# Rear shock absorber for a long-travel supermoto

## Who and why
Owners of one supermoto model ride it on the road, on track days and over jumps. They want a coil-sprung rear shock with an adjustable oil damper that they can set for their own weight and that a workshop can rebuild.

## Business
- 400 a year
- Build cost: 450 dollars or less, with tooling paid back in the first year

## Must fit
- Bolt centres 450 mm apart, fully extended
- M10 bolts, parallel; 28 mm gap at the frame, 38 mm at the linkage
- 2° of misalignment either way at each bolt
- Room: 55 mm radius around the line between the bolts. On one side, 120 mm from that line, down to 190 mm below the frame bolt
- Nothing else may be attached to the motorcycle

## Performance
- At least 75 mm of free stroke, then a cushioned stop
- With 3 kN on the shock (motorcycle and rider), it settles by a quarter to a third of its stroke
- Survives 15 kN in a hard landing
- Lasts 100,000 full strokes
- Dry mass 5 kg or less

## Rider settings, with the shock fitted
- Spring preload: 10 mm range or more
- Length: 4 mm longer or more
- Rebound damping: 12 steps or more
- Compression damping: 8 steps or more
- Damping set with fingers or a screwdriver

## Environment and service
- Mud, grit and washing water
- Seals and damping parts replaceable in a suspension workshop

**Design reasoning**

**What 450 mm has to hold**

The bolt spacing is the hard limit. Each millimetre of stroke costs two of length, one of bare rod and one of tube to receive it. After the eyes, rod end, seals and piston, I get 84 mm of free stroke, against the 75 asked.

The rod also displaces oil, which needs somewhere to go. The compact answer is a floating piston and gas in the same tube. Even at 75 mm of stroke, a 16 mm rod displaces 15 cm³. Four times that in gas, plus the floating piston, takes about 50 mm of a 46 mm bore. Giving up 9 mm of stroke frees only 18 mm, so the gas goes into a separate reservoir. One on a hose would need its own clamp on the frame, which the brief forbids. I carry it rigidly on a bridge from the head, with its axis 80 mm from the damper's. It is 52 mm across, so it reaches 106 mm sideways and clears the spring by 4.5 mm. Its lower end is 168 mm below the frame bolt.

**A spring with little to spare**

At 12 bar, the gas pushes the rod out with 1.2 × 201 = 240 N. The spring carries the other 2,760 N of the standing load. With 10 mm of preload, 80 N/mm gives 34.5 − 10 = 24.5 mm of settling, or 29% of the stroke.

The spring is 99 mm outside, of 12.5 mm wire with 4.7 active turns, and 200 mm long as fitted. At most preload (18 mm), after 84 mm of stroke and 20 mm of squeeze in the bump stop, it carries 122 × 80, or about 10 kN. The shear stress is 8 × 10,000 × 86.5 / (π × 12.5³) = 1,130 MPa. On the same 86.5 mm mean diameter, wire of 11.5 mm would see about 1,450 MPa. Wire of 13.5 mm would need 6.4 active turns for the same rate and be 113 mm long when solid, where only 88 mm remain. So 12.5 mm stays, in chrome-silicon steel of 2,050 MPa, shot peened and preset. I allow that wire 1,150 MPa.

The collar runs on a thread along the body tube and gives 5 to 18 mm of preload. A hook spanner turns it and a nylon-tipped screw locks it.

**Damper body and rod**

A 46 mm bore and 16 mm rod leave 1,461 mm² of piston working in rebound. My estimate of 6.4 kN at 1 m/s then needs 44 bar; a 40 mm bore would need 61. I design for peaks of 75 bar.

The tube is honed S355 steel. Its thinnest pressurised wall is 2.45 mm, giving 7.5 × 46 / (2 × 2.45) = 70 MPa. Aluminium would save about 0.5 kg, but the mass limit doesn't demand it. Steel also suits the thread and the snap ring groove, where 75 bar on the seal head puts 11.5 kN on 85 mm² (the split ring spans 340°), or 136 MPa.

Snap rings hold the seal head and reservoir cap. Each can be pushed in 6 mm, with the gas out, to bare its ring. A crimped tube would be cheaper to close but could not be rebuilt.

The rod is 42CrMo4, ground and hard chromed. Its most highly stressed section is the M12 neck just below the piston nut, with a 6 mm bore: about 58 mm². Topping out at most preload may pull 11 kN through it, an estimate still to be tested; that is 190 MPa. At the lower end an M15 thread holds it in the 7075 rod-end block, and a bored seat above the thread takes the bending.

**Three paths for the oil**

The piston has separate ports for each direction, covered by stacks of spring-steel shims. A workshop can change the damping by changing shims, which fixed holes would not allow. Slow movement passes through the hollow rod, between a long needle and a brass jet. A cone on a cross spindle in the rod-end block lifts the needle. Two and a half turns of a 0.5 mm thread give 1.25 mm and 15 clicks. The jet is screwed down onto the needle at assembly, so length errors in rod, needle and block don't shift the zero.

Oil displaced by the rod crosses the bridge and passes a second needle and shim valve, with 10 clicks. The valve body also clamps the reservoir to the bridge. A light check plate lets the oil return.

The reservoir has the body's 46 mm bore, so both share wear band, snap ring and end-seal sizes. It holds 74 cm³ of gas, 4.4 times what the rod displaces in 84 mm.

**Ends and hard landings**

Both eyes take bought 15 mm spherical bearings, with spacers for M10 bolts and seals on each side. The lower eye has an M16 × 1.5 shank and a locknut. Its 13.9 mm relief sees 15,000 / 152 = 99 MPa.

With only a groove to mark the end of the 5 mm adjustment, a careless owner could unscrew the eye until it came out on the road. So the shank carries a lip above its thread, and two M5 dog-point screws in the block catch it after 5 mm. The lip bears on about 2 × 2 × 3.5 = 14 mm² of them. At 480 MPa, roughly the yield of 7075, that holds 6.7 kN, or 6,700 × 0.2 × 0.016 = 21 N·m on the spanner. The lip takes length from the thread: at full adjustment 8 mm stays in the block. With half of that length in shear, 15 kN gives 15,000 / (π × 15 × 4) = 80 MPa.

In a hard landing, the end cap squeezes a polyurethane bump stop against a washer on the block. I allow 7 kN there, which bends the cap with about 145 MPa on average across its section. If the stop were worn away, metal would meet after 113 mm at most. A well in the head's roof then still clears the jet by about 1.5 mm.

**Making 400 a year**

The cost aim settles the head. If a forging die costs 20,000 dollars, my guess, it adds 50 dollars to each of the first year's heads, and every bore still has to be machined. So I mill the head from 6061 billet. Round parts are turned from bar or tube, flat washers are cut from sheet and springs are coiled; piston, block, collar and lower eye get some milling. That asks for cutter radii in corners, stock drills and standard grooves. Only the bump stop needs a mould. Bearings, seals, shims, rings, plugs and the gas valve are bought.

**Putting it together**

Upper bearing, compression adjuster, reservoir with its valve, and floating piston go onto the head first. Piston and shims are stacked on the rod. The collar goes on the tube, then rod, seal head, snap ring, end cap, bump stop and block. Needle and jet enter from the tube's open top, before it is screwed into the head. Oil is filled under vacuum through a port in the head with the floating piston held at depth. Then come the reservoir cap, nitrogen, spring, seat, lower eye and its two stop screws.

**Check against the brief**

- Bolt centres, bolts and gaps: met; 450 mm, 10.2 mm holes, 28 and 38 mm.
- Misalignment: met, 3° against 2°.
- Room: met; 49.5 mm radius (limit 55), 106 mm to the side (120), 168 mm down (190).
- No other attachment: met.
- Free stroke: met, 84 mm against 75, then the bump stop.
- Settling: met by calculation, 29% at 10 mm of preload.
- 15 kN landing: to be tested. The average stresses worked above stay below yield, but the edge of the end cap's hole sees more: about 145 × 18.5 / (8.5 × ln(27 / 8.5)) = 270 MPa, where 6061 yields at about 275. The cap must change to 7075.
- 100,000 strokes: to be tested. The spring is the doubt, with 1,130 MPa against 1,150 at the extreme. For fatigue, curvature adds 22%: full strokes at most preload swing it from 200 to 1,120 MPa, to be checked on the wire's fatigue diagram before release. If it fails, stroke can give up 9 mm and preload 3.
- Mass: estimated 4.5 kg, to be weighed.
- Preload: met, 13 mm range against 10. Length: met, 5 mm against 4.
- Damping steps: met, 15 and 10 against 12 and 8, by finger or screwdriver for rebound and by finger for compression.
- Mud and water: to be tested. Rod, eyes and adjuster stems are sealed; the click balls are exposed, but stainless.
- Rebuilding: met, through snap rings and shim stacks.
- Cost: not costed. Billet and bar parts, shared sizes and bought parts serve it. Parts and work must still be priced against 450 dollars, and the tooling's payback over 400 shocks worked out.

Some weak spots stay open. At most preload in a hard landing, only about 4 mm remain before the spring is solid, so its drawing must cap the solid length at 84 mm. In such a landing, the gas ratio falls to about 3.5. The compression needle meters only the rod's oil, so 10 bar across it adds just 200 N; it trims, and the shims do the main work. The length adjuster's stop can be felt through a spanner, but it begins to yield at 21 N·m, which is only 70 N at the end of a 300 mm spanner. A hard pull or a long bar could still force it, and the eye could then come out on the road. The stop must be made stronger before release, with a steel eye or more screws. The damping needs tuning on a dynamometer.

design.py (build123d, millimetres) builds the pieces and their assembly, and ends with product, the parts list, where each made piece names the folder of its shop programs. Its other words: bodies: what moves as one, the first standing still; joins: how the copies of a body hold; joints: a tree, each at 0 in the pose drawn; flexible: thin and springy; stops: copies that meet at the end of a range; followers: pushed along until they touch; springs: their two ends; order: each copy with the way it comes from, and how far; show: about six seconds of the product at work; stands: false if it is held, hung or bolted down; mounted: what a wall, door or bench holds; part_of: the larger machine; carries: the load of its use; yearly: how many are made in a year; spec: the ratings, loads, sizes and flows of such a product; aside: pushed off its place meanwhile. Part 1 of 2:

FILE: design.py
"""Motorcycle rear shock: monotube damper, coil spring and piggyback reservoir."""
from math import cos, radians, sin, sqrt, tan

from build123d import *


# Main sizes; names that end in _Z are heights above the floor
LOWER_EYE_Z, EYE_SPACING = 22, 450
UPPER_EYE_Z = LOWER_EYE_Z + EYE_SPACING
BORE, MOUTH, STEP_L, LEAD_D, LEAD_L, LEAD_R = 46, 47, 1, 48.2, 1.8, 2  # body and reservoir alike: a lead-in for the O-rings, and a cone from mouth to bore
RUN, SLIP, PRESS, SHEET_FIT = 0.06, 0.1, 0.04, 0.3  # fits, on the diameter
BODY_THREAD, ROD_THREAD, EYE_THREAD = (54, 1.5), (15, 1), (16, 1.5)
NECK_THREAD, JET_THREAD, VALVE_THREAD, STUD_THREAD = (12, 1.25), (7, 1), (24, 1), (8, 1)
SPINDLE_THREAD, NEEDLE_THREAD, GAS_THREAD, LOCK_THREAD = (8, 0.5), (7, 0.5), (8, 1), (5, 0.8)
PLUG_THREAD, CAM_PLUG_THREAD, PLUG_L, PLUG_TAP = (8, 1), (10, 1), 8, 10.5  # DIN 906 plugs
GLAND = {1: (0.8, 1.5), 1.5: (1.2, 2), 2: (1.6, 2.65), 2.5: (2, 3.15)}  # O-ring cord: depth and width of its groove
RING_GROOVE, RING_T, RING_W, RING_SLOT = 48.2, 1.5, 2.3, 1.6  # snap ring SB 47
RING_ROOM = 6  # seal head and reservoir cap are pushed this far in to bare their rings; the gas pushes them back
RING_TRAP = RING_GROOVE - 2 * RING_W - 2 * SLIP  # a step on each then stands inside its ring, which cannot close under load

# Eyes: GE15 spherical bearings between SB 26 rings, spacers for M10 bolts
BEARING_BORE, BEARING_D, BEARING_SEAT, BEARING_BALL, INNER_W, OUTER_W = 15, 26, 25.97, 22, 12, 9
EYE_GROOVE, EYE_RING_T, EYE_RING_W, EYE_SLOT = 26.8, 1.2, 1.5, 1.3
EYE_LEAD_L, EYE_LEAD_ANGLE, EYE_LEAD_R = 1.2, 20, 0.5  # lead-ins for the upper eye's O-rings, with rounded edges
EYE_MOUTH = BEARING_SEAT + 2 * EYE_LEAD_L * tan(radians(EYE_LEAD_ANGLE))
BOLT_HOLE, SPACER_FACE, UPPER_SPACER, LOWER_SPACER = 10.2, 20, (23, 28, 3.6), (28, 38, 2.4)  # spacers: diameter, width over the pair, length of the neck
EYE_D, EYE_W, EYE_SHOULDER, SHANK_END = 44, 20, 20, 44  # the shank's thread ends here; its neck and lip go on
NOSE_NECK, NOSE_D, NOSE_H, NOSE_END = 9, 14.2, 3, 56.5  # the lip passes through the thread's core and meets the length stops
SEAL_D, SEAL_W, SEAL_DEPTH = 37, 4, 3
LOCKNUT_AF, LOCKNUT_H, LENGTH_RANGE, MARK_W = 24, 9, 5, 1.1
NICK_D, NICK_W, NICKS_AT = 26, 0.8, (3, 6)  # two grooves across the locknut's corners

# Rod-end block, from its lower face
BLOCK_Z, BLOCK_D, HEX_AF, HEX_ROUND, HEX_H, BLOCK_FOOT, BLOCK_TOP, BOSS_D, BLOCK_H = 53, 45, 27, 31, 12, 18.5, 55.5, 26, 71
SPINDLE_AT, SPOT_D, SPOT_Y, RECESS_D, RECESS_R, RECESS_X, RECESS_Y, RECESS_PITCH = 33, 24, 21, 9, 4, 16.5, 6, 12
SHANK_HOLE, TAP_SHORT, CAM_BORE, SPINDLE_BORE = 26.5, 2.5, 9, 7
ROD_FLOOR, ROD_TAP, ROD_SEAT, PLATE_BORE = 42, 43.5, 10, 22  # floor and end of the rod's thread, depth of the seat for its shank
SPINDLE_LAND, SPINDLE_TAP, SPINDLE_STOP = 4.5, 5.5, 15.5  # behind the spot face: end of the seal bore, start of the thread, shoulder
SPINDLE_Z = BLOCK_Z + SPINDLE_AT
LOCKNUT_DROP = BLOCK_Z - LOCKNUT_H - LOWER_EYE_Z - EYE_SHOULDER
DOG, DOG_SCREW_L, DOG_GAP = (3.5, 2.5), 10, 0.25  # length stops: diameter and length of the point, length overall, gap to the shank's neck
DOG_AT = LOWER_EYE_Z + NOSE_END - NOSE_H - LENGTH_RANGE - DOG[0] / 2 - BLOCK_Z

# Spring, its seat and the preload collar
SEAT_Z, SEAT_D, SEAT_RIM, SEAT_RECESS, SEAT_H, SPIGOT_D, THRUST_T = 106, 94, 4.5, 2.5, 10.5, 72, 1
SPRING_D, WIRE, ACTIVE_COILS, SPRING_L, SPRING_TURN = 99, 12.5, 4.7, 200, 75
PRELOAD, PRELOAD_RANGE = 10, (-5, 8)
COLLAR_H, COLLAR_SPIGOT, NOTCHES, NOTCH_W, NOTCH_DEPTH, NOTCH_R = 9.5, 8, 8, 12, 4, 1.5  # square notches for a DIN 1810 hook spanner
LOCK_ANGLE, LOCK_L, SEAT_SLOT = 112.5, 16, BOSS_D + 0.3
SPRING_Z = SEAT_Z + SEAT_RIM + THRUST_T
COLLAR_Z = SPRING_Z + SPRING_L

# Body tube and what closes it
CAP_Z, CAP_H, TUBE_L = 237, 6, 188
CAP_SPIGOT, TUBE_GROOVE, TUBE_NOSE_D, TUBE_NOSE = 7, 8, 51, 10
PRY_D, PRY_R, PRY_H = 8, 28, 2  # two notches to lever the end cap off
GUIDE_H, GUIDE_SEAL, BUSH_D, BUSH_L, CUP_D, CUP_W, WIPER_D, WIPER_W, WIPER_AT = 31.5, 21, 18, 15, 24, 5.5, 22, 3, -0.5
RUBBER_D, RUBBER_T, RUBBER_RECESS, RETAINER_D, RETAINER_T, RETAINER_AT = 36, 6, 3, 26, 1, 24.5  # the rod seal's washer lies under an SB 26 ring
LIP = 1  # height and width of the lips that keep wiper and top-out rubber in their grooves
TUBE_Z = CAP_Z + CAP_H
GUIDE_Z = TUBE_Z + TUBE_GROOVE + RING_T
RETAINER_Z = GUIDE_Z + RETAINER_AT
RUBBER_Z = GUIDE_Z + GUIDE_H - RUBBER_RECESS
TUBE_STEP = TUBE_GROOVE + RING_T + GUIDE_H + RING_ROOM

# Rod, bump stop and piston
ROD_D, BUMP_Z, BUMP_H, BUMP_D, BEAD_D, WAIST_D, PLATE_D, PLATE_T = 16, 167, 29, 43, 40, 33, 44, 2.5
PLATE_HUB_D, PLATE_HUB = 28, 4  # the bump washer thickens underneath toward the ledge that carries it
BUMP_GRIP, ROD_PLAY, ROD_BORE, PILOT_D, PILOT_L, NECK_L, NECK_PLAIN, BLEED_D, BLEED_AT = 0.5, 0.07, 6, 13, 3, 44, 25, 3, 3.2
ROD_CONE, RUN_OUT = 2, 1  # the seals pass over the rod's thread and up a 13 degree cone; the thread runs out, with no relief
PISTON_D, PISTON_H, BAND_W, BAND_T, SLOT_DEPTH = 45.6, 16, 6, 1.5, 3.5
PORTS, BUMP_PORT, REBOUND_PORT = 4, (7.5, 15.4), (5.5, 14)  # diameter, radius of its place
SHIMS = {"Large shim": (40, 0.15), "Middle shim": (32, 0.15), "Small shim": (24, 0.15), "Large rebound shim": (36, 0.2), "Middle rebound shim": (28, 0.2),
         "Small rebound shim": (22, 0.2), "Clamp shim": (15, 0.3), "Stop washer": (34, 3)}  # diameter, thickness
BUMP_STACK = 5 * ["Large shim"] + 5 * ["Middle shim"] + 5 * ["Small shim"] + ["Clamp shim", "Stop washer"]  # from the piston outward; the washer stops them at 900 MPa
REBOUND_STACK = 4 * ["Large rebound shim"] + 4 * ["Middle rebound shim"] + 4 * ["Small rebound shim"] + ["Clamp shim", "Stop washer"]
ROD_Z = BLOCK_Z + ROD_FLOOR  # the rod's end is tightened on the floor of its hole
PLATE_Z = BLOCK_Z + BLOCK_H - PLATE_HUB
ROD_FOOT = BLOCK_H - ROD_SEAT - ROD_FLOOR + 0.5  # where the cone starts; above it the shank, in its seat, takes the bending
SHOULDER_Z = RUBBER_Z + RUBBER_T
ROD_L = SHOULDER_Z + NECK_L - ROD_Z
PISTON_Z = SHOULDER_Z + sum(SHIMS[name][1] for name in BUMP_STACK)
BUMP_SLIDE = BUMP_Z - PLATE_Z - PLATE_HUB
BUMP_GAP = CAP_Z - BUMP_Z - BUMP_H
STROKE = BUMP_GAP + BUMP_SLIDE

# Head, from its mouth
HEAD_Z, HEAD_D, HEAD_H, SHOULDER_R, SKIRT_D, SKIRT_H, SKIRT_R = 407, 62, 46.5, 8, 60, 8, 2
LUG_R, LUG_W, LUG_EDGE, LUG_FILLET = 17, 18, 2, 4
BRIDGE_AT, BRIDGE_W, BRIDGE_H, BRIDGE_FILLET, ARM_R, FLARE_FROM, FLARE_TO = 22, 26, 16, 3.5, 12.5, 50, 38
OFFSET, DOME_D, DOME_WALL, DOME_TOP_D, DOME_H, DOME_BLEND, ARM_BLEND = 80, 32, 11, 20, 18, 5, 4
HEAD_THREAD_L, RELIEF, HEAD_GROOVE, CHAMBER_TOP = 14, 3, 19, 33.5
WELL_D, WELL_TOP = 20, 41  # a well in the chamber's roof clears jet and piston nut, even with the bump stop worn away
PASSAGE_D, PASSAGE_AT, FEED_D, FEED_X = 6.5, 28.5, 5, 7.5
NECK_D, NECK_END, CAVITY_TAP, CAVITY_TOP, NEEDLE_TAP, STEM_LAND, STEM_BORE = 28, 1, 10, 18.5, 29, 32, 5
FILL_THREAD, FILL_AT, FILL_Y, FILL_SPOT, FILL_GLAND = (5, 0.8), 30, 30, 11, 7.5  # oil fill and bleed port at the back
EYE_AT = UPPER_EYE_Z - HEAD_Z
TUBE_SEAT = TUBE_Z + TUBE_L - HEAD_Z
DOME_TOP = BRIDGE_AT + DOME_H
FLARE_R = sqrt((BRIDGE_W / 2) ** 2 + BRIDGE_H**2) + 0.2

# Reservoir, from its lower end
CAN_D, CAN_L, CAN_WAIST, CAN_BANDS, CAN_TAPER, CAN_SHOULDER = 52, 125, 50, (14, 96), 6, 5
CAN_GROOVE, CAN_WALL, CAN_SEAL = 3, 21.5, 116
LID_BOSS, LID_BOSS_H, LID_RECESS_D = 41, 4, 18
LID_H, LID_SEAL, LID_FLOOR = 19, 11.5, 11
FLOAT_Z, FLOAT_H, FLOAT_HOLLOW, FLOAT_BAND, FLOAT_SEAL = 367, 18, (36, 8), 2.5, 12
FLOAT_THREAD, FLOAT_TAP, FLOAT_DRILL = (6, 1), 14, 16  # for the handle that holds the float at depth while oil is filled, and draws it out
CAN_Z = HEAD_Z + BRIDGE_AT - CAN_L
LID_Z = CAN_Z + CAN_GROOVE + RING_T
CAN_STEP = CAN_GROOVE + RING_T + LID_H + RING_ROOM

# Compression valve, from the face of its flange
FLANGE_AF, FLANGE_D, FLANGE_H = 32, 36, 7  # a socket of 32, which is 43 across, reaches it down the bore and over the shims
VALVE_LAND, VALVE_H, STEM_D, STEM_H, STUD_L = 8, 10.5, 8, 14.5, 7.5
VALVE_PORTS, VALVE_PORT_D, VALVE_PORT_R, VALVE_SLOT_W, VALVE_SLOT_DEPTH, POCKET_END = 3, 3.2, 7.8, 3.6, 2, 12
VALVE_SHIM, VALVE_SHIMS, VALVE_WASHER, CHECK_PLATE, CHECK_LIFT = (30, 0.2), 5, (12, 1), (20.5, 0.5), 2
VALVE_Z = CAN_Z + CAN_L - CAN_WALL
CHECK_Z = VALVE_Z + VALVE_H

# Adjusters: clicks a turn, clicks from shut as drawn, clicks in all
REBOUND_CLICKS, COMPRESSION_CLICKS = (6, 9, 15), (5, 5, 10)
DIAL_D, DIAL_FACE, DIAL_RIM, DIAL_H, DIAL_BORE, DIAL_CLICK_R, DIAL_HOLE, DRIVER_SLOT = 22, 14, 4.5, 8, 6.5, 8.5, 2, 1.5
KNOB_D, KNOB_H, KNOB_FLANGE, FLUTES, FLUTE_D, FLUTE_DEPTH = 18, 12.5, 2, 10, 6, 0.7
KNOB_BORE, KNOB_SEAT, STEM_SEAL, SPINDLE_SEAL, KNOB_CLICK_R, CLICK_D, DIMPLE, BALL_D = 4.5, 8, 5, 2.6, 7, 3.2, 1, 5
KNOB_GAP, FINE_RELIEF, STOP_D, STOP_T = 0.6, 1.1, 8, 1.2  # the gap stays under a knob when its needle is shut
ORIFICE, NEEDLE_D, TIP_D, TIP_ANGLE, CAM_CONTACT, CAM_TIP, JET_AF, JET_HEAD, JET_L = 3, 5, 1.2, 30, 3.25, 4, 9, 4, 9.5
JET_SET = 1.5  # the jet's head stands clear of the rod: it is screwed down on the needle, and so takes up the errors in all their lengths
DETENT_SPRING = (4.8, 0.6, 5, 7, 9.5)  # outside, wire, active coils, fitted and free length
CHECK_SPRING = (10.5, 0.8, 2, HEAD_Z + CAVITY_TOP - CHECK_Z - CHECK_PLATE[1], 8.5)
MAIN_SPRING = (SPRING_D, WIRE, ACTIVE_COILS, SPRING_L, SPRING_L + PRELOAD)
REBOUND_IN, REBOUND_ALL = (n / REBOUND_CLICKS[0] * SPINDLE_THREAD[1] for n in REBOUND_CLICKS[1:])
KNOB_IN, KNOB_ALL = (n / COMPRESSION_CLICKS[0] * NEEDLE_THREAD[1] for n in COMPRESSION_CLICKS[1:])
REBOUND_OUT, KNOB_OUT = REBOUND_ALL - REBOUND_IN, KNOB_ALL - KNOB_IN
DIAL_Y = SPOT_Y + REBOUND_IN + KNOB_GAP
CLICK_X, CLICK_UP = (DIAL_CLICK_R * f(radians(360 / REBOUND_CLICKS[0])) for f in (cos, sin))
KNOB_Z = HEAD_Z + DOME_TOP + KNOB_IN + KNOB_GAP
BALL_SINK = sqrt(BALL_D**2 - CLICK_D**2) / 2
BALL_NEST = sqrt(BALL_D**2 - (DETENT_SPRING[0] - 2 * DETENT_SPRING[1]) ** 2) / 2
DETENT_L = BALL_SINK + BALL_NEST + DETENT_SPRING[3]
NEEDLE_Z = SPINDLE_Z + CAM_CONTACT + NEEDLE_D / 2 * cos(radians(45))
CAM_APEX = DIAL_Y + CAM_CONTACT - NEEDLE_D / 2 * cos(radians(45))
JET_Z = ROD_Z + ROD_L + JET_SET
SPINDLE_COLLAR = DIAL_Y - SPOT_Y + SPINDLE_STOP + REBOUND_OUT
SPINDLE_START = SPINDLE_COLLAR - SPINDLE_STOP + SPINDLE_TAP + 1.5 * SPINDLE_THREAD[1]
NEEDLE_COLLAR = HEAD_Z + CAVITY_TOP - KNOB_OUT - KNOB_Z
NEEDLE_START = HEAD_Z + NEEDLE_TAP - 4 * NEEDLE_THREAD[1] - KNOB_Z

UP = (Align.CENTER, Align.CENTER, Align.MIN)
ALONG_Y = Rot(-90, 0, 0)


def section(*corners):
    """A half section to revolve. Each corner is (diameter, z) or (diameter, z, chamfer)."""
    with BuildSketch(Plane.XZ) as sketch:
        Polygon(*[(d / 2, z) for d, z, *_ in corners], align=None)
        for d, z, *size in corners:
            if size:
                chamfer(sketch.vertices().sort_by_distance((d / 2, z))[0], size[0])
    return sketch.sketch


def band(inner, outer, z, width):
    return section((inner, z), (outer, z), (outer, z + width), (inner, z + width))


def cut_groove(inner, outer, z, width):
    revolve(band(inner, outer, z, width), Axis.Z, mode=Mode.SUBTRACT)


def cut_hole(d, at, along, depth):
    extrude(Face(Wire.make_circle(d / 2, Plane(at, z_dir=along))), depth, dir=along, mode=Mode.SUBTRACT)


def rim(part, d, z):
    return [e for e in part.edges().filter_by(GeomType.CIRCLE) if abs(e.radius - d / 2) + abs(e.arc_center.Z - z) < 0.01]


def root(thread):
    """Diameter of the relief behind a male thread."""
    return round(thread[0] - 1.4 * thread[1], 1)


def taper(d):
    """Length of a needle's point, from its tip to diameter d."""
    return (d - TIP_D) / 2 / tan(radians(TIP_ANGLE))


def height(stack):
    return sum(SHIMS[name][1] for name in stack)


def cut_bearing_seat(z):
    cut_hole(BEARING_SEAT, (0, -EYE_D / 2, z), (0, 1, 0), EYE_D)
    for side in (1, -1):
        cut_hole(EYE_GROOVE, (0, side * OUTER_W / 2, z), (0, side, 0), EYE_SLOT)


def cut_ring_groove(part, z):
    """Its outer flank is square and carries the snap ring; the inner one is a second lead-in for the O-ring that crosses it."""
    end = z + RING_SLOT + LEAD_L
    revolve(section((BORE, z), (RING_GROOVE, z), (RING_GROOVE, z + RING_SLOT), (MOUTH, end), (BORE, end)), Axis.Z, mode=Mode.SUBTRACT)
    fillet(rim(part, MOUTH, LEAD_L) + rim(part, MOUTH, end), LEAD_R)


def cut_slots(z, count, turn, width, start, end, depth):
    """Radial slots with round ends, from radius start to end, and from z upward."""
    with BuildSketch(Plane.XY.offset(z)) as slots:
        with PolarLocations((start + end) / 2, count, turn):
            SlotCenterToCenter(end - start, width)
    extrude(slots.sketch, depth, mode=Mode.SUBTRACT)


def make_bridge():
    """The arm to the reservoir, about the axis of its dome: half round, flaring into a flat-sided root."""
    with BuildPart() as bridge:
        with BuildSketch(Plane.XZ) as dome:
            Polygon((0, -DOME_H), (0, DOME_H), (-DOME_TOP_D / 2, DOME_H), (-DOME_D / 2, DOME_WALL), (-DOME_D / 2, -DOME_H), align=None)
            fillet(dome.vertices().sort_by_distance((-DOME_D / 2, DOME_WALL))[0], DOME_BLEND)
        revolve(axis=Axis.Z)
        with BuildSketch(Plane.XZ):
            with BuildLine():
                arm = Polyline((OFFSET - FLARE_TO, -FLARE_R), (OFFSET, -FLARE_R), (OFFSET, 0), (0, 0), (0, -ARM_R), (OFFSET - FLARE_FROM, -ARM_R))
                TangentArc(arm @ 1, arm @ 0, tangent=(1, 0))
            make_face()
        revolve(axis=Axis.X)
        fillet(bridge.edges().filter_by(GeomType.BSPLINE), ARM_BLEND)
        with BuildSketch(Plane.YZ.offset(OFFSET - FLARE_FROM)):
            Circle(2 * FLARE_R)
            Rectangle(BRIDGE_W, 2 * BRIDGE_H, mode=Mode.SUBTRACT)
        extrude(amount=OFFSET, mode=Mode.SUBTRACT)
        split(bisect_by=Plane.XY)
    return bridge.part

def make_head():
    d, bridge = BODY_THREAD[0], make_bridge()
    with BuildPart() as head:
        revolve(section((0, 0), (SKIRT_D, 0), (HEAD_D, SKIRT_H), (HEAD_D, HEAD_H), (0, HEAD_H)), Axis.Z)
        fillet(rim(head, HEAD_D, HEAD_H), SHOULDER_R)
        fillet(rim(head, SKIRT_D, 0), SKIRT_R)
        add(Pos(-OFFSET, 0, BRIDGE_AT) * bridge)
        fillet([e for e in head.edges().filter_by(Axis.Z) if abs(Vector(e.center().X, e.center().Y).length - HEAD_D / 2) < 0.01 and e.center().X < 0], BRIDGE_FILLET)
        with BuildPart() as lug:
            with BuildSketch(Plane.XZ):
                with Locations((0, EYE_AT)):
                    Circle(LUG_R)
                    Rectangle(2 * LUG_R, EYE_AT - HEAD_H, align=(Align.CENTER, Align.MAX))
            extrude(amount=LUG_W / 2, both=True)
            fillet([e for e in lug.edges() if abs(e.center().Y) > 1 and e.center().Z > HEAD_H + 1], LUG_EDGE)
        fillet(head.faces().filter_by(Plane.XY).sort_by(Axis.Z)[-1].inner_wires()[0].edges(), LUG_FILLET)
        cut_bearing_seat(EYE_AT)
        with Locations(*[Plane((0, side * (LUG_W / 2 - EYE_LEAD_L), EYE_AT), z_dir=(0, side, 0)) for side in (1, -1)]):
            Cone(BEARING_SEAT / 2, EYE_MOUTH / 2, EYE_LEAD_L, align=UP, mode=Mode.SUBTRACT)
        leads = [f for f in head.faces().filter_by(GeomType.CONE) if f.center().Z > HEAD_H]
        fillet([e for f in leads for e in f.edges().filter_by(GeomType.CIRCLE)], EYE_LEAD_R)
        # Seat of the body tube and the oil chamber above it
        revolve(section((0, 0), (d, 0), (d, HEAD_THREAD_L + RELIEF), (TUBE_NOSE_D, HEAD_THREAD_L + RELIEF, 0.8), (TUBE_NOSE_D, TUBE_SEAT), (BORE, TUBE_SEAT),
                        (BORE, CHAMBER_TOP), (WELL_D, CHAMBER_TOP), (WELL_D, WELL_TOP), (0, WELL_TOP + 0.3 * WELL_D)), Axis.Z, mode=Mode.SUBTRACT)
        cut_groove(BORE, d + 0.4, HEAD_THREAD_L, RELIEF)
        cut_groove(BORE, TUBE_NOSE_D + 2 * GLAND[2][0], HEAD_GROOVE, GLAND[2][1])
        # Neck for the reservoir, room for the compression valve, oil passage
        with Locations((-OFFSET, 0, 0)):
            add(Solid.revolve(section((0, NECK_END), (NECK_D - SLIP, NECK_END, 1), (NECK_D - SLIP, BRIDGE_AT), (0, BRIDGE_AT)).face(), 360, Axis.Z))
        cut_hole(VALVE_THREAD[0], (-OFFSET, 0, NECK_END), (0, 0, 1), CAVITY_TAP)
        cut_hole(VALVE_THREAD[0] - VALVE_THREAD[1], (-OFFSET, 0, 0), (0, 0, 1), CAVITY_TOP)
        cut_hole(NEEDLE_THREAD[0], (-OFFSET, 0, 0), (0, 0, 1), NEEDLE_TAP)
        core = NEEDLE_THREAD[0] - NEEDLE_THREAD[1]
        stem = section((0, 0), (core, 0), (core, STEM_LAND), (STEM_BORE, STEM_LAND + 0.3 * (core - STEM_BORE)), (STEM_BORE, DOME_TOP), (0, DOME_TOP))
        add(Pos(-OFFSET, 0, 0) * Solid.revolve(stem.face(), 360, Axis.Z), mode=Mode.SUBTRACT)
        cut_hole(FEED_D, (FEED_X - OFFSET, 0, CAVITY_TOP), (0, 0, 1), PASSAGE_AT - CAVITY_TOP)
        cut_hole(BALL_D + SLIP, (-OFFSET, KNOB_CLICK_R, KNOB_Z - HEAD_Z), (0, 0, -1), DETENT_L)
        cut_hole(PASSAGE_D, (0, 0, PASSAGE_AT), (-1, 0, 0), OFFSET + DOME_D)
        cut_hole(PLUG_THREAD[0], (-OFFSET - DOME_D / 2, 0, PASSAGE_AT), (1, 0, 0), PLUG_TAP)
        # Fill port: spot face, O-ring seat and thread
        for hole, start in ((FILL_SPOT, FILL_Y), (FILL_GLAND, FILL_Y - GLAND[1][0]), (FILL_THREAD[0], 0)):
            cut_hole(hole, (0, start, FILL_AT), (0, 1, 0), HEAD_D)
    return head.part

def make_body_tube():
    d, nose = BODY_THREAD[0], TUBE_NOSE_D - SLIP
    with BuildPart() as tube:
        revolve(section((MOUTH, LEAD_L), (LEAD_D, 0), (d, 0, 1), (d, TUBE_L - TUBE_NOSE - 1.5), (nose, TUBE_L - TUBE_NOSE), (nose, TUBE_L - 1), (nose - 1, TUBE_L),
                        (BORE, TUBE_L, 0.4), (BORE, TUBE_STEP), (MOUTH, TUBE_STEP - STEP_L)), Axis.Z)
        cut_ring_groove(tube, TUBE_GROOVE)
        cut_groove(root(BODY_THREAD), d, COLLAR_Z + COLLAR_H - PRELOAD_RANGE[1] - TUBE_Z, MARK_W)  # limit mark: clears the collar at full preload
    return tube.part


def make_end_cap():
    top = CAP_H + CAP_SPIGOT
    with BuildPart() as cap:
        revolve(section((ROD_D + 1, 0, 0.5), (BODY_THREAD[0], 0, 1), (BODY_THREAD[0], CAP_H), (MOUTH + 2 * PRESS, CAP_H), (MOUTH + 2 * PRESS, top, 0.5),
                        (MOUTH - 7, top), (MOUTH - 7, CAP_H), (ROD_D + 1, CAP_H)), Axis.Z)
        with Locations((0, 0, CAP_H - PRY_H)), PolarLocations(PRY_R, 2):
            Cylinder(PRY_D / 2, PRY_H, align=UP, mode=Mode.SUBTRACT)
    return cap.part


def make_seal_head():
    d, hole, floor, cup = MOUTH - SLIP, ROD_D + 0.4, GUIDE_H - RUBBER_RECESS, RETAINER_AT - CUP_W
    rubber_lip, wiper_lip = RUBBER_D - 2 * LIP, WIPER_D - 2 * LIP
    with BuildPart() as guide:
        revolve(section((wiper_lip, -RING_T, 0.3), (RING_TRAP, -RING_T, 0.3), (RING_TRAP, 0), (d, 0), (d, GUIDE_H - STEP_L), (BORE - SLIP, GUIDE_H),
                        (rubber_lip, GUIDE_H, 0.4), (rubber_lip, floor), (RETAINER_D, floor), (RETAINER_D, RETAINER_AT), (CUP_D, RETAINER_AT, 0.4), (CUP_D, cup),
                        (BUSH_D, cup, 0.3), (BUSH_D, cup - BUSH_L), (hole, cup - BUSH_L), (hole, WIPER_AT + WIPER_W), (wiper_lip, WIPER_AT + WIPER_W)), Axis.Z)
        cut_groove(MOUTH - 2 * GLAND[2.5][0], MOUTH, GUIDE_SEAL, GLAND[2.5][1])
        cut_groove(0, RUBBER_D, floor, RUBBER_RECESS - LIP)
        cut_groove(0, EYE_GROOVE, RETAINER_AT + RETAINER_T, EYE_SLOT)
        cut_groove(0, WIPER_D, WIPER_AT, WIPER_W)
    return guide.part


def make_rod():
    d, top = ROD_D - ROD_PLAY, SHOULDER_Z - ROD_Z
    gland, neck = NEEDLE_D + 2 * GLAND[1.5][0], NECK_THREAD[0]
    with BuildPart() as rod:
        revolve(section((gland, 0, 0.3), (PILOT_D, 0, 0.3), (PILOT_D, PILOT_L), (ROD_THREAD[0], PILOT_L + 1), (ROD_THREAD[0], ROD_FOOT), (d, ROD_FOOT + ROD_CONE), (d, top),
                        (neck - 0.03, top), (neck - 0.03, top + NECK_PLAIN), (neck, top + NECK_PLAIN), (neck, ROD_L, 0.8), (JET_THREAD[0], ROD_L),
                        (JET_THREAD[0], ROD_L - JET_L - 2), (ROD_BORE, ROD_L - JET_L - 2), (ROD_BORE, GLAND[1.5][1]), (gland, GLAND[1.5][1])), Axis.Z)
        cut_hole(BLEED_D, (-ROD_D, 0, top - BLEED_AT), (1, 0, 0), 2 * ROD_D)
    return rod.part


def make_piston():
    seat = BORE - RUN - 2 * BAND_T
    with BuildPart() as piston:
        revolve(section((NECK_THREAD[0], 0, 0.2), (PISTON_D, 0, 0.5), (PISTON_D, PISTON_H, 0.5), (NECK_THREAD[0], PISTON_H, 0.2)), Axis.Z)
        cut_groove(seat, BORE, (PISTON_H - BAND_W) / 2, BAND_W)
        cut_groove(seat - 2 * GLAND[1.5][0], BORE, (PISTON_H - GLAND[1.5][1]) / 2, GLAND[1.5][1])
        for (d, r), turn, z in ((BUMP_PORT, 0, PISTON_H - SLOT_DEPTH), (REBOUND_PORT, 180 / PORTS, 0)):
            with PolarLocations(r, PORTS, turn):
                Hole(d / 2)
            cut_slots(z, PORTS, turn, d + 0.5, r, BORE, SLOT_DEPTH)
    return piston.part


def make_flat(d, thickness, bore):
    """A shim, washer or bush."""
    with BuildPart() as flat:
        Cylinder(d / 2, thickness, align=UP)
        Hole(bore / 2)
    return flat.part


def make_stop_washer():
    return make_flat(*SHIMS["Stop washer"], NECK_THREAD[0] + SHEET_FIT)


def make_check_plate():
    return make_flat(*CHECK_PLATE, STEM_D + SHEET_FIT)


def make_seal_washer():
    return make_flat(RETAINER_D - SHEET_FIT, RETAINER_T, BUSH_D)


def make_top_out_rubber():
    return make_flat(RUBBER_D + 0.4, RUBBER_T, RETAINER_D)


def make_thrust_washer():
    return make_flat(SEAT_D + 1, THRUST_T, SPIGOT_D + 0.4)


def make_bump_washer():
    with BuildPart() as washer:
        revolve(section((PLATE_BORE, 0, 0.4), (PLATE_HUB_D, 0), (PLATE_D, PLATE_HUB - PLATE_T, 0.5), (PLATE_D, PLATE_HUB, 0.5), (PLATE_BORE, PLATE_HUB)), Axis.Z)
    return washer.part


def make_spring(outside, wire, coils, fitted, free):
    return make_flat(outside, fitted, outside - 2 * wire)


def make_bump_stop():
    bore = ROD_D - BUMP_GRIP
    with BuildPart() as stop:
        revolve(section((bore, 0), (BUMP_D, 0), (BUMP_D, 11), (WAIST_D, 15.5), (WAIST_D, 20), (BEAD_D + 2, 24), (WAIST_D, BUMP_H), (bore, BUMP_H)), Axis.Z)
        fillet(rim(stop, BEAD_D + 2, 24) + rim(stop, BUMP_D, 11), 2.5)
        fillet(rim(stop, BUMP_D, 0) + rim(stop, WAIST_D, 15.5) + rim(stop, WAIST_D, 20) + rim(stop, WAIST_D, BUMP_H), 1.5)
    return stop.part


def make_jet():
    with BuildPart() as jet:
        revolve(section((ORIFICE, -JET_L), (JET_THREAD[0], -JET_L, 0.7), (JET_THREAD[0], 0), (JET_AF + 2, 0), (JET_AF + 2, JET_HEAD - 1), (JET_AF, JET_HEAD), (ORIFICE, JET_HEAD)), Axis.Z)
        cut_groove(root(JET_THREAD), JET_AF, -2, 2)
        with BuildSketch():
            RegularPolygon(JET_AF / 2, 6, major_radius=False)
        extrude(amount=JET_L, both=True, mode=Mode.INTERSECT)
    return jet.part


def make_rebound_needle():
    tip = JET_Z - JET_L - REBOUND_IN + taper(ORIFICE) - NEEDLE_Z
    with BuildPart() as needle:
        revolve(section((0, 0), (NEEDLE_D, 0), (NEEDLE_D, tip - taper(NEEDLE_D)), (TIP_D, tip), (0, tip)), Axis.Z)
        Sphere(NEEDLE_D / 2, arc_size2=0, align=(Align.CENTER, Align.CENTER, Align.MAX))
    return needle.part


def make_block():
    ledge, spigot = BLOCK_H - PLATE_HUB, PLATE_BORE + PRESS
    seat = ROD_D + PRESS  # the pressed bump washer closes its mouth onto the rod
    with BuildPart() as recess:
        Cylinder(RECESS_D / 2, BLOCK_D, align=UP)
        fillet(rim(recess, RECESS_D, 0), RECESS_R)
    with BuildPart() as block:
        revolve(section((0, 0), (HEX_ROUND, 0, 1.5), (HEX_ROUND, BLOCK_FOOT), (BLOCK_D, BLOCK_FOOT + 2), (BLOCK_D, BLOCK_TOP, 0.5), (BOSS_D, BLOCK_TOP),
                        (BOSS_D, ledge), (spigot, ledge), (spigot, BLOCK_H, 0.3), (0, BLOCK_H)), Axis.Z)
        with BuildSketch():
            Circle(BLOCK_D / 2)
            RegularPolygon(HEX_AF / 2, 6, major_radius=False, mode=Mode.SUBTRACT)
        extrude(amount=HEX_H, mode=Mode.SUBTRACT)
        with Locations(Plane((0, -RECESS_Y, SPINDLE_AT), (1, 0, 0), (0, -1, 0))), GridLocations(2 * RECESS_X, RECESS_PITCH, 2, 2):
            add(recess.part, mode=Mode.SUBTRACT)
        cut_hole(SPOT_D, (0, -SPOT_Y, SPINDLE_AT), (0, -1, 0), 5)
        # Threads for eye and rod, bores of the rebound adjuster
        cut_hole(EYE_THREAD[0], (0, 0, 0), (0, 0, 1), SHANK_HOLE - TAP_SHORT)
        cut_hole(EYE_THREAD[0] - EYE_THREAD[1], (0, 0, 0), (0, 0, 1), SHANK_HOLE)
        cut_hole(LOCK_THREAD[0], (0, -HEX_ROUND, DOG_AT), (0, 1, 0), 2 * HEX_ROUND)  # right across, for both length stops
        for hole, start in ((NEEDLE_D + SLIP, SPINDLE_AT), (ROD_THREAD[0] - ROD_THREAD[1], ROD_FLOOR), (ROD_THREAD[0], ROD_TAP), (seat, BLOCK_H - ROD_SEAT)):
            cut_hole(hole, (0, 0, start), (0, 0, 1), BLOCK_H)
        for hole, start in ((SPINDLE_BORE, 0), (SPINDLE_THREAD[0] - SPINDLE_THREAD[1], SPINDLE_LAND), (SPINDLE_THREAD[0], SPINDLE_TAP), (CAM_BORE, SPINDLE_STOP)):
            cut_hole(hole, (0, start - SPOT_Y, SPINDLE_AT), (0, 1, 0), BLOCK_D)
        cut_hole(CAM_PLUG_THREAD[0], (0, BLOCK_D / 2, SPINDLE_AT), (0, -1, 0), PLUG_TAP)
        cut_hole(BALL_D + SLIP, (CLICK_X, -DIAL_Y, SPINDLE_AT + CLICK_UP), (0, 1, 0), DETENT_L)
    return block.part


def make_rebound_spindle():
    """From the knob's back. Its 45 degree cam lifts the needle; the cam's back is the open stop."""
    land, cam, knurl, d = SPINDLE_BORE - RUN, CAM_BORE - RUN, DIAL_BORE + 2 * PRESS, SPINDLE_THREAD[0]
    with BuildPart() as spindle:
        revolve(section((0, -DIAL_H), (knurl, -DIAL_H, 0.4), (knurl, 0), (land, 0), (land, SPINDLE_START - 0.5), (d, SPINDLE_START), (d, SPINDLE_COLLAR), (cam, SPINDLE_COLLAR),
                        (cam, CAM_APEX - cam / 2), (CAM_TIP, CAM_APEX - CAM_TIP / 2), (0, CAM_APEX - CAM_TIP / 2)), Axis.Z)
        cut_groove(SPINDLE_BORE - 2 * GLAND[1][0], CAM_BORE, SPINDLE_SEAL, GLAND[1][1])
        cut_groove(root(SPINDLE_THREAD), CAM_BORE, SPINDLE_COLLAR - FINE_RELIEF, FINE_RELIEF)
        with Locations((0, 0, -DIAL_H)):
            Box(DIAL_D, DRIVER_SLOT, 2 * DRIVER_SLOT, mode=Mode.SUBTRACT)
    return spindle.part


def make_rebound_knob():
    with BuildPart() as knob:
        revolve(section((DIAL_BORE, 0, 0.3), (DIAL_D, 0, 0.3), (DIAL_D, -DIAL_RIM), (DIAL_FACE, -DIAL_H), (DIAL_BORE, -DIAL_H, 0.5)), Axis.Z)
        with PolarLocations(DIAL_CLICK_R, REBOUND_CLICKS[0]):
            CounterBoreHole(DIAL_HOLE / 2, CLICK_D / 2, DIMPLE)  # the ball's seats at the back
    return knob.part


def make_compression_needle():
    """From the knob's underside. It goes in from the oil side, and a screwdriver turns it from above; its collar is the open stop, and keeps it from blowing out."""
    land, knurl, d, low = STEM_BORE - RUN, KNOB_BORE + 2 * PRESS, NEEDLE_THREAD[0], NEEDLE_COLLAR - STOP_T
    tip = VALVE_Z + STEM_H + KNOB_IN - taper(ORIFICE) - KNOB_Z
    with BuildPart() as needle:
        revolve(section((0, tip), (TIP_D, tip), (TIP_D + 2 * (low - tip) * tan(radians(TIP_ANGLE)), low), (STOP_D, low), (STOP_D, NEEDLE_COLLAR), (d, NEEDLE_COLLAR),
                        (d, NEEDLE_START), (land, NEEDLE_START + 1), (land, 0), (knurl, 0), (knurl, KNOB_SEAT, 0.4), (0, KNOB_SEAT)), Axis.Z)
        cut_groove(STEM_BORE - 2 * GLAND[1][0], STEM_BORE, -STEM_SEAL, GLAND[1][1])
        cut_groove(root(NEEDLE_THREAD), STOP_D, NEEDLE_COLLAR, FINE_RELIEF)
        with Locations((0, 0, KNOB_SEAT)):
            Box(KNOB_D, DRIVER_SLOT, 2 * DRIVER_SLOT, mode=Mode.SUBTRACT)
    return needle.part

def make_compression_knob():
    with BuildPart() as knob:
        revolve(section((KNOB_BORE, 0, 0.3), (DOME_TOP_D, 0, 0.3), (DOME_TOP_D, KNOB_FLANGE - 1), (KNOB_D, KNOB_FLANGE), (KNOB_D, KNOB_H, 1), (0, KNOB_H),
                        (0, KNOB_SEAT), (KNOB_BORE, KNOB_SEAT)), Axis.Z)
        with Locations((0, 0, KNOB_FLANGE)), PolarLocations((KNOB_D + FLUTE_D) / 2 - FLUTE_DEPTH, FLUTES):
            Cylinder(FLUTE_D / 2, KNOB_H, align=UP, mode=Mode.SUBTRACT)
        with PolarLocations(KNOB_CLICK_R, COMPRESSION_CLICKS[0], 90):
            Hole(CLICK_D / 2, DIMPLE)
    return knob.part


def make_valve_body():
    d, land, end = VALVE_THREAD[0], VALVE_THREAD[0] - 3, -FLANGE_H - STUD_L
    with BuildPart() as valve:
        revolve(section((ORIFICE, end), (STUD_THREAD[0], end, 0.5), (STUD_THREAD[0], -FLANGE_H), (FLANGE_D, -FLANGE_H, 0.5), (FLANGE_D, 0, 0.3), (d, 0),
                        (d, VALVE_LAND, 0.7), (land, VALVE_LAND), (land, VALVE_H), (STEM_D, VALVE_H), (STEM_D, STEM_H, 0.5), (ORIFICE, STEM_H)), Axis.Z)
        cut_groove(root(VALVE_THREAD), FLANGE_D, 0, 2)
        with BuildSketch():
            RegularPolygon(FLANGE_AF / 2, 6, major_radius=False)
        extrude(amount=FLANGE_D, both=True, mode=Mode.INTERSECT)
        with PolarLocations(VALVE_PORT_R, 2 * VALVE_PORTS):
            Hole(VALVE_PORT_D / 2)
        cut_slots(VALVE_H - VALVE_SLOT_DEPTH, VALVE_PORTS, 0, VALVE_SLOT_W, VALVE_PORT_R, FLANGE_D, VALVE_SLOT_DEPTH)  # feed the shim's ports
        cut_slots(-FLANGE_H, VALVE_PORTS, 0, VALVE_SLOT_W, VALVE_PORT_R, POCKET_END, VALVE_SLOT_DEPTH)  # pockets under the shims
        cut_slots(-FLANGE_H, VALVE_PORTS, 180 / VALVE_PORTS, VALVE_SLOT_W, VALVE_PORT_R, FLANGE_D, VALVE_SLOT_DEPTH)  # feed the check plate
    return valve.part


def make_reservoir():
    (low, high), roof = CAN_BANDS, CAN_L - CAN_WALL
    with BuildPart() as can:
        revolve(section((MOUTH, LEAD_L), (LEAD_D, 0), (CAN_D, 0, 0.5), (CAN_D, low), (CAN_WAIST, low + CAN_TAPER), (CAN_WAIST, high - CAN_TAPER), (CAN_D, high),
                        (CAN_D, CAN_L - CAN_SHOULDER), (DOME_D + 2, CAN_L), (NECK_D, CAN_L, 0.4), (NECK_D, roof), (BORE, roof), (BORE, CAN_STEP), (MOUTH, CAN_STEP - STEP_L)), Axis.Z)
        fillet(rim(can, CAN_D, CAN_L - CAN_SHOULDER), 1.5)
        cut_ring_groove(can, CAN_GROOVE)
        cut_groove(0, NECK_D + 2 * GLAND[2][0], CAN_SEAL, GLAND[2][1])
    return can.part


def make_floating_piston():
    with BuildPart() as piston:
        revolve(section((FLOAT_HOLLOW[0], 0, 0.5), (PISTON_D, 0, 0.5), (PISTON_D, FLOAT_H, 0.15), (0, FLOAT_H), (0, FLOAT_HOLLOW[1]), FLOAT_HOLLOW), Axis.Z)
        cut_groove(BORE - RUN - 2 * BAND_T, BORE, FLOAT_BAND, BAND_W)
        cut_groove(BORE - 2 * GLAND[2.5][0], BORE, FLOAT_SEAL, GLAND[2.5][1])
        cut_hole(FLOAT_THREAD[0], (0, 0, 0), (0, 0, 1), FLOAT_TAP)
        cut_hole(FLOAT_THREAD[0] - FLOAT_THREAD[1], (0, 0, 0), (0, 0, 1), FLOAT_DRILL)
    return piston.part


def make_reservoir_cap():
    d = MOUTH - SLIP
    with BuildPart() as cap:
        revolve(section((LID_RECESS_D, -LID_BOSS_H, 0.5), (LID_BOSS, -LID_BOSS_H, 0.5), (LID_BOSS, -RING_T), (RING_TRAP, -RING_T, 0.3), (RING_TRAP, 0), (d, 0),
                        (d, LID_H - STEP_L), (BORE - SLIP, LID_H), (GAS_THREAD[0], LID_H), (GAS_THREAD[0], LID_FLOOR), (LID_RECESS_D, LID_FLOOR)), Axis.Z)
        cut_groove(MOUTH - 2 * GLAND[2.5][0], MOUTH, LID_SEAL, GLAND[2.5][1])
    return cap.part


def make_collar():
    with BuildPart() as collar:
        revolve(section((BODY_THREAD[0], -COLLAR_SPIGOT), (SPIGOT_D, -COLLAR_SPIGOT, 1), (SPIGOT_D, 0), (SEAT_D, 0, 0.5), (SEAT_D, COLLAR_H, 0.5), (BODY_THREAD[0], COLLAR_H)), Axis.Z)
        with BuildSketch(), PolarLocations(SEAT_D / 2, NOTCHES):
            RectangleRounded(2 * NOTCH_DEPTH, NOTCH_W, NOTCH_R)
        extrude(amount=COLLAR_H, mode=Mode.SUBTRACT)
        cut_hole(LOCK_THREAD[0], (0, 0, COLLAR_H / 2), Vector(1, 0).rotate(Axis.Z, LOCK_ANGLE), SEAT_D)
    return collar.part

def make_spring_seat():
    bore, recess = BOSS_D + 0.5, BLOCK_D + 0.2
    with BuildPart() as seat:
        revolve(section((recess, 0), (SEAT_D, 0, 1), (SEAT_D, SEAT_RIM), (SPIGOT_D, SEAT_RIM), (SPIGOT_D, SEAT_H, 1), (bore, SEAT_H, 0.5), (bore, SEAT_RECESS), (recess, SEAT_RECESS)), Axis.Z)
        with Locations((0, SEAT_D / 2, 0)):  # slides on from the side
            Box(SEAT_SLOT, SEAT_D, 3 * SEAT_H, mode=Mode.SUBTRACT)
    return seat.part


def make_locknut():
    with BuildPart() as nut:
        revolve(section((EYE_THREAD[0], 0), (LOCKNUT_AF, 0), (LOCKNUT_AF + 4, 1.2), (LOCKNUT_AF + 4, LOCKNUT_H - 1.2), (LOCKNUT_AF, LOCKNUT_H), (EYE_THREAD[0], LOCKNUT_H)), Axis.Z)
        with BuildSketch():
            RegularPolygon(LOCKNUT_AF / 2, 6, major_radius=False)
        extrude(amount=LOCKNUT_H, mode=Mode.INTERSECT)
        for z in NICKS_AT:
            cut_groove(NICK_D, 2 * LOCKNUT_AF, z - NICK_W / 2, NICK_W)
    return nut.part


def make_lower_eye():
    d = EYE_THREAD[0]
    with BuildPart() as eye:
        Sphere(EYE_D / 2)
        split(bisect_by=Plane.XY.offset(EYE_SHOULDER), keep=Keep.BOTTOM)
        revolve(section((0, EYE_SHOULDER), (d, EYE_SHOULDER), (d, SHANK_END, 1), (NOSE_NECK, SHANK_END), (NOSE_NECK, NOSE_END - NOSE_H),
                        (NOSE_D, NOSE_END - NOSE_H), (NOSE_D, NOSE_END, 0.5), (0, NOSE_END)), Axis.Z)
        cut_groove(root(EYE_THREAD), EYE_D, EYE_SHOULDER, RELIEF)
        cut_groove(root(EYE_THREAD), EYE_D, EYE_SHOULDER + LOCKNUT_DROP + LENGTH_RANGE - MARK_W, MARK_W)  # limit mark: clears the locknut at full length
        Box(2 * EYE_D, EYE_W, 3 * SHANK_END, mode=Mode.INTERSECT)
        cut_bearing_seat(0)
        for side in (1, -1):
            cut_hole(SEAL_D, (0, side * (EYE_W / 2 - SEAL_DEPTH), 0), (0, side, 0), SEAL_DEPTH)
    return eye.part


def make_spacer(d, width, neck):
    """From the middle of the bearing. The step behind the neck keeps the upper eye's O-ring in."""
    spigot, face = BEARING_BORE + 0.03, INNER_W / 2
    with BuildPart() as spacer:
        revolve(section((BOLT_HOLE, 0.2), (spigot, 0.2, 0.4), (spigot, face), (SPACER_FACE, face, 0.3), (SPACER_FACE, face + neck), (d, face + neck, 0.4),
                        (d, width / 2, 0.8), (BOLT_HOLE, width / 2, 0.6)), Axis.Z)
    return spacer.part


# Bought parts


def make_o_ring(bore, cord):
    with BuildPart() as ring:
        Torus((bore + cord) / 2, cord / 2)
    return ring.part


def make_split_ring(d, height, wall):
    with BuildPart() as ring:
        revolve(band(d - 2 * wall, d, 0, height), Axis.Z, 340)
    return ring.part


def make_wear_band():
    """Its ends lap in a step, so that it can grow with heat and no oil passes straight through."""
    d, half, lap, gap = BORE - RUN, (BAND_W - SLIP) / 2, 8, 1.5
    with BuildPart() as ring:
        revolve(band(d - 2 * BAND_T, d, 0, 2 * half), Axis.Z)
        with BuildSketch(Plane.YZ):
            with Locations((0, half)):
                Rectangle(lap + gap, SLIP)
            with Locations((-lap / 2, half / 2), (lap / 2, 1.5 * half)):
                Rectangle(gap, half)
        extrude(amount=d, mode=Mode.SUBTRACT)
    return ring.part


def make_bearing_inner():
    with BuildPart() as ring:
        Sphere(BEARING_BALL / 2 - 0.02)
        Cylinder(BEARING_D / 2, INNER_W, mode=Mode.INTERSECT)
        Hole(BEARING_BORE / 2)
    return ring.part


def make_bearing_outer():
    with BuildPart() as ring:
        Cylinder(BEARING_D / 2, OUTER_W)
        Sphere(BEARING_BALL / 2, mode=Mode.SUBTRACT)
    return ring.part


def make_lip_seal(shaft, d, width):
    with BuildPart() as seal:
        revolve(section((shaft + 0.6, 0), (d + 0.2, 0), (d + 0.2, width), (d - 1.6, width), ((shaft + d) / 2, width * 0.7), (shaft + 1, width), (shaft - 0.9, width - 0.6)), Axis.Z)
    return seal.part


def make_nut(thread, af, hexagon, overall):
    """A nylon insert may stand above its hexagon."""
    with BuildPart() as nut:
        with BuildSketch():
            RegularPolygon(af / 2, 6, major_radius=False)
        extrude(amount=hexagon)
        Cylinder(af / 2 - 0.5, overall, align=UP)
        Hole(thread[0] / 2)
    return nut.part


def make_set_screw(thread, length):
    with BuildPart() as screw:
        revolve(section((0, 0), (thread[0], 0), (thread[0], -length, 0.6), (0, -length)), Axis.Z)
        with BuildSketch():
            RegularPolygon(thread[0] / 4, 6, major_radius=False)
        extrude(amount=-thread[0] / 2, mode=Mode.SUBTRACT)
    return screw.part


def make_dog_screw():
    """ISO 4028 M5 x 10."""
    d, end = LOCK_THREAD[0], DOG[1] - DOG_SCREW_L
    with BuildPart() as screw:
        revolve(section((0, 0), (d, 0), (d, end, 0.4), (DOG[0], end), (DOG[0], -DOG_SCREW_L, 0.3), (0, -DOG_SCREW_L)), Axis.Z)
        with BuildSketch():
            RegularPolygon(d / 4, 6, major_radius=False)
        extrude(amount=-d / 2, mode=Mode.SUBTRACT)
    return screw.part


def make_bleed_screw():
    """ISO 7380 M5 x 8."""
    with BuildPart() as screw:
        revolve(section((0, -8), (FILL_THREAD[0], -8, 0.6), (FILL_THREAD[0], 0), (9.5, 0), (9.5, 0.4), (8.6, 1.1), (3.8, 2.75), (0, 2.75)), Axis.Z)
        with BuildSketch(Plane.XY.offset(0.8)):
            RegularPolygon(1.5, 6, major_radius=False)
        extrude(amount=2, mode=Mode.SUBTRACT)
    return screw.part


def make_gas_valve():
    """Self-sealing: it is charged through a hollow needle, so that no chuck has to enter the recess. Its cap takes a 4 mm key."""
    with BuildPart() as valve:
        revolve(section((0, LID_H - LID_FLOOR), (GAS_THREAD[0], LID_H - LID_FLOOR, 0.6), (GAS_THREAD[0], 0), (7.7, -3), (7.7, -5), (9.5, -5), (9.5, -14.5, 1), (0, -14.5)), Axis.Z)
        with BuildSketch():
            RegularPolygon(5.5, 6, major_radius=False)
        extrude(amount=-4)
        with BuildSketch(Plane.XY.offset(-14.5)):
            RegularPolygon(2, 6, major_radius=False)
        extrude(amount=3, mode=Mode.SUBTRACT)
    return valve.part


def make_ball():
    with BuildPart() as ball:
        Sphere(BALL_D / 2)
    return ball.part


O_RINGS = {"Tube O-ring": (51, 2), "Cap O-ring": (42, 2.5), "Neck O-ring": (NECK_D, 2), "Float O-ring": (41, 2.5), "Piston O-ring": (40, 1.5),
           "Needle O-ring": (5, 1.5), "Spindle O-ring": (5, 1), "Stem O-ring": (3.3, 1), "Eye O-ring": (20, 3.5), "Bleed O-ring": (5.5, 1)}
DIAL_BALL = (CLICK_X, BALL_SINK - DIAL_Y, SPINDLE_Z + CLICK_UP)
KNOB_BALL = (-OFFSET, KNOB_CLICK_R, KNOB_Z - BALL_SINK)

if __name__ == "__main__":
    o_ring = {name: make_o_ring(*size) for name, size in O_RINGS.items()}
    snap_ring, eye_ring = make_split_ring(RING_GROOVE, RING_T, RING_W), make_split_ring(EYE_GROOVE, EYE_RING_T, EYE_RING_W)
    inner, outer, wear_band, ball = make_bearing_inner(), make_bearing_outer(), make_wear_band(), make_ball()
    detent_spring, valve_shim = make_spring(*DETENT_SPRING), make_flat(*VALVE_SHIM, STUD_THREAD[0])
    fill_port = Pos(0, FILL_Y, HEAD_Z + FILL_AT) * ALONG_Y
    upper, lower = ([Pos(0, 0, z) * Rot(turn, 0, 0) for turn in (90, -90)] for z in (UPPER_EYE_Z, LOWER_EYE_Z))
    piston_faces = [Pos(0, 0, PISTON_Z) * Rot(180, 0, 0), Pos(0, 0, PISTON_Z + PISTON_H)]
    side, dial, valve_face = Pos(-OFFSET, 0, 0), Pos(0, -DIAL_Y, SPINDLE_Z) * ALONG_Y, Pos(-OFFSET, 0, VALVE_Z - FLANGE_H) * Rot(180, 0, 0)

    def at(z):
        return Pos(0, 0, z)

    def stacked(name):
        shim = make_stop_washer() if name == "Stop washer" else make_flat(*SHIMS[name], NECK_THREAD[0])
        return [face * at(height(stack[:k])) * shim for face, stack in zip(piston_faces, (BUMP_STACK, REBOUND_STACK)) for k, n in enumerate(stack) if n == name]

    assembly = Compound(children=[
        at(BLOCK_Z) * make_block(),  # Block-1
        at(ROD_Z) * make_rod(),  # Rod-1
        at(PLATE_Z) * make_bump_washer(),  # Bump washer-1
        at(BUMP_Z) * make_bump_stop(),  # Bump stop-1
        at(PISTON_Z) * make_piston(),  # Piston-1
        at(PISTON_Z + PISTON_H / 2) * o_ring["Piston O-ring"],  # Piston O-ring-1
        at(PISTON_Z + (PISTON_H - BAND_W + SLIP) / 2) * wear_band,  # Wear band-1
        *stacked("Large shim"),  # Large shim
        *stacked("Middle shim"),  # Middle shim
        *stacked("Small shim"),  # Small shim
        *stacked("Large rebound shim"),  # Large rebound shim
        *stacked("Middle rebound shim"),  # Middle rebound shim
        *stacked("Small rebound shim"),  # Small rebound shim
        *stacked("Clamp shim"),  # Clamp shim
        *stacked("Stop washer"),  # Stop washer
        piston_faces[1] * at(height(REBOUND_STACK)) * make_nut(NECK_THREAD, 18, 10.8, 14.4),  # Piston nut-1
        at(JET_Z) * make_jet(),  # Jet-1
        at(NEEDLE_Z) * make_rebound_needle(),  # Rebound needle-1
        at(ROD_Z + GLAND[1.5][1] / 2) * o_ring["Needle O-ring"],  # Needle O-ring-1
        dial * Rot(0, 0, 45) * make_rebound_spindle(),  # Rebound spindle-1
        dial * make_rebound_knob(),  # Rebound knob-1
        dial * at(SPINDLE_SEAL + GLAND[1][1] / 2) * o_ring["Spindle O-ring"],  # Spindle O-ring-1
        Pos(0, BLOCK_D / 2 - 0.5, SPINDLE_Z) * ALONG_Y * make_set_screw(CAM_PLUG_THREAD, PLUG_L),  # Cam plug-1
        Pos(DIAL_BALL) * ball,  # Detent ball-1
        Pos(DIAL_BALL) * ALONG_Y * at(BALL_NEST) * detent_spring,  # Detent spring-1
        at(SEAT_Z) * make_spring_seat(),  # Spring seat-1
        at(SEAT_Z + SEAT_RIM) * make_thrust_washer(),  # Thrust washer-1
        at(SPRING_Z) * Rot(0, 0, SPRING_TURN) * make_spring(*MAIN_SPRING),  # Spring-1
        at(BLOCK_Z - LOCKNUT_H) * make_locknut(),  # Locknut-1
        at(LOWER_EYE_Z) * make_lower_eye(),  # Lower eye-1
        *[at(BLOCK_Z + DOG_AT) * Rot(turn, 0, 0) * at(NOSE_NECK / 2 + DOG_GAP + DOG_SCREW_L) * make_dog_screw() for turn in (90, -90)],  # Length stop
        *[eye[0] * outer for eye in (lower, upper)],  # Bearing outer
        *[eye[0] * inner for eye in (lower, upper)],  # Bearing inner
        *[face * at(OUTER_W / 2) * eye_ring for face in lower + upper],  # Eye ring
        *[face * at(EYE_W / 2 - SEAL_DEPTH) * make_lip_seal(LOWER_SPACER[0], SEAL_D, SEAL_W) for face in lower],  # Dust seal
        *[face * make_spacer(*LOWER_SPACER) for face in lower],  # Lower spacer
        *[face * at((INNER_W + UPPER_SPACER[2]) / 2) * o_ring["Eye O-ring"] for face in upper],  # Eye O-ring
        *[face * make_spacer(*UPPER_SPACER) for face in upper],  # Upper spacer
        at(HEAD_Z) * make_head(),  # Head-1
        at(HEAD_Z + HEAD_GROOVE + GLAND[2][1] / 2) * o_ring["Tube O-ring"],  # Tube O-ring-1
        at(TUBE_Z) * make_body_tube(),  # Body tube-1
        at(COLLAR_Z) * make_collar(),  # Collar-1
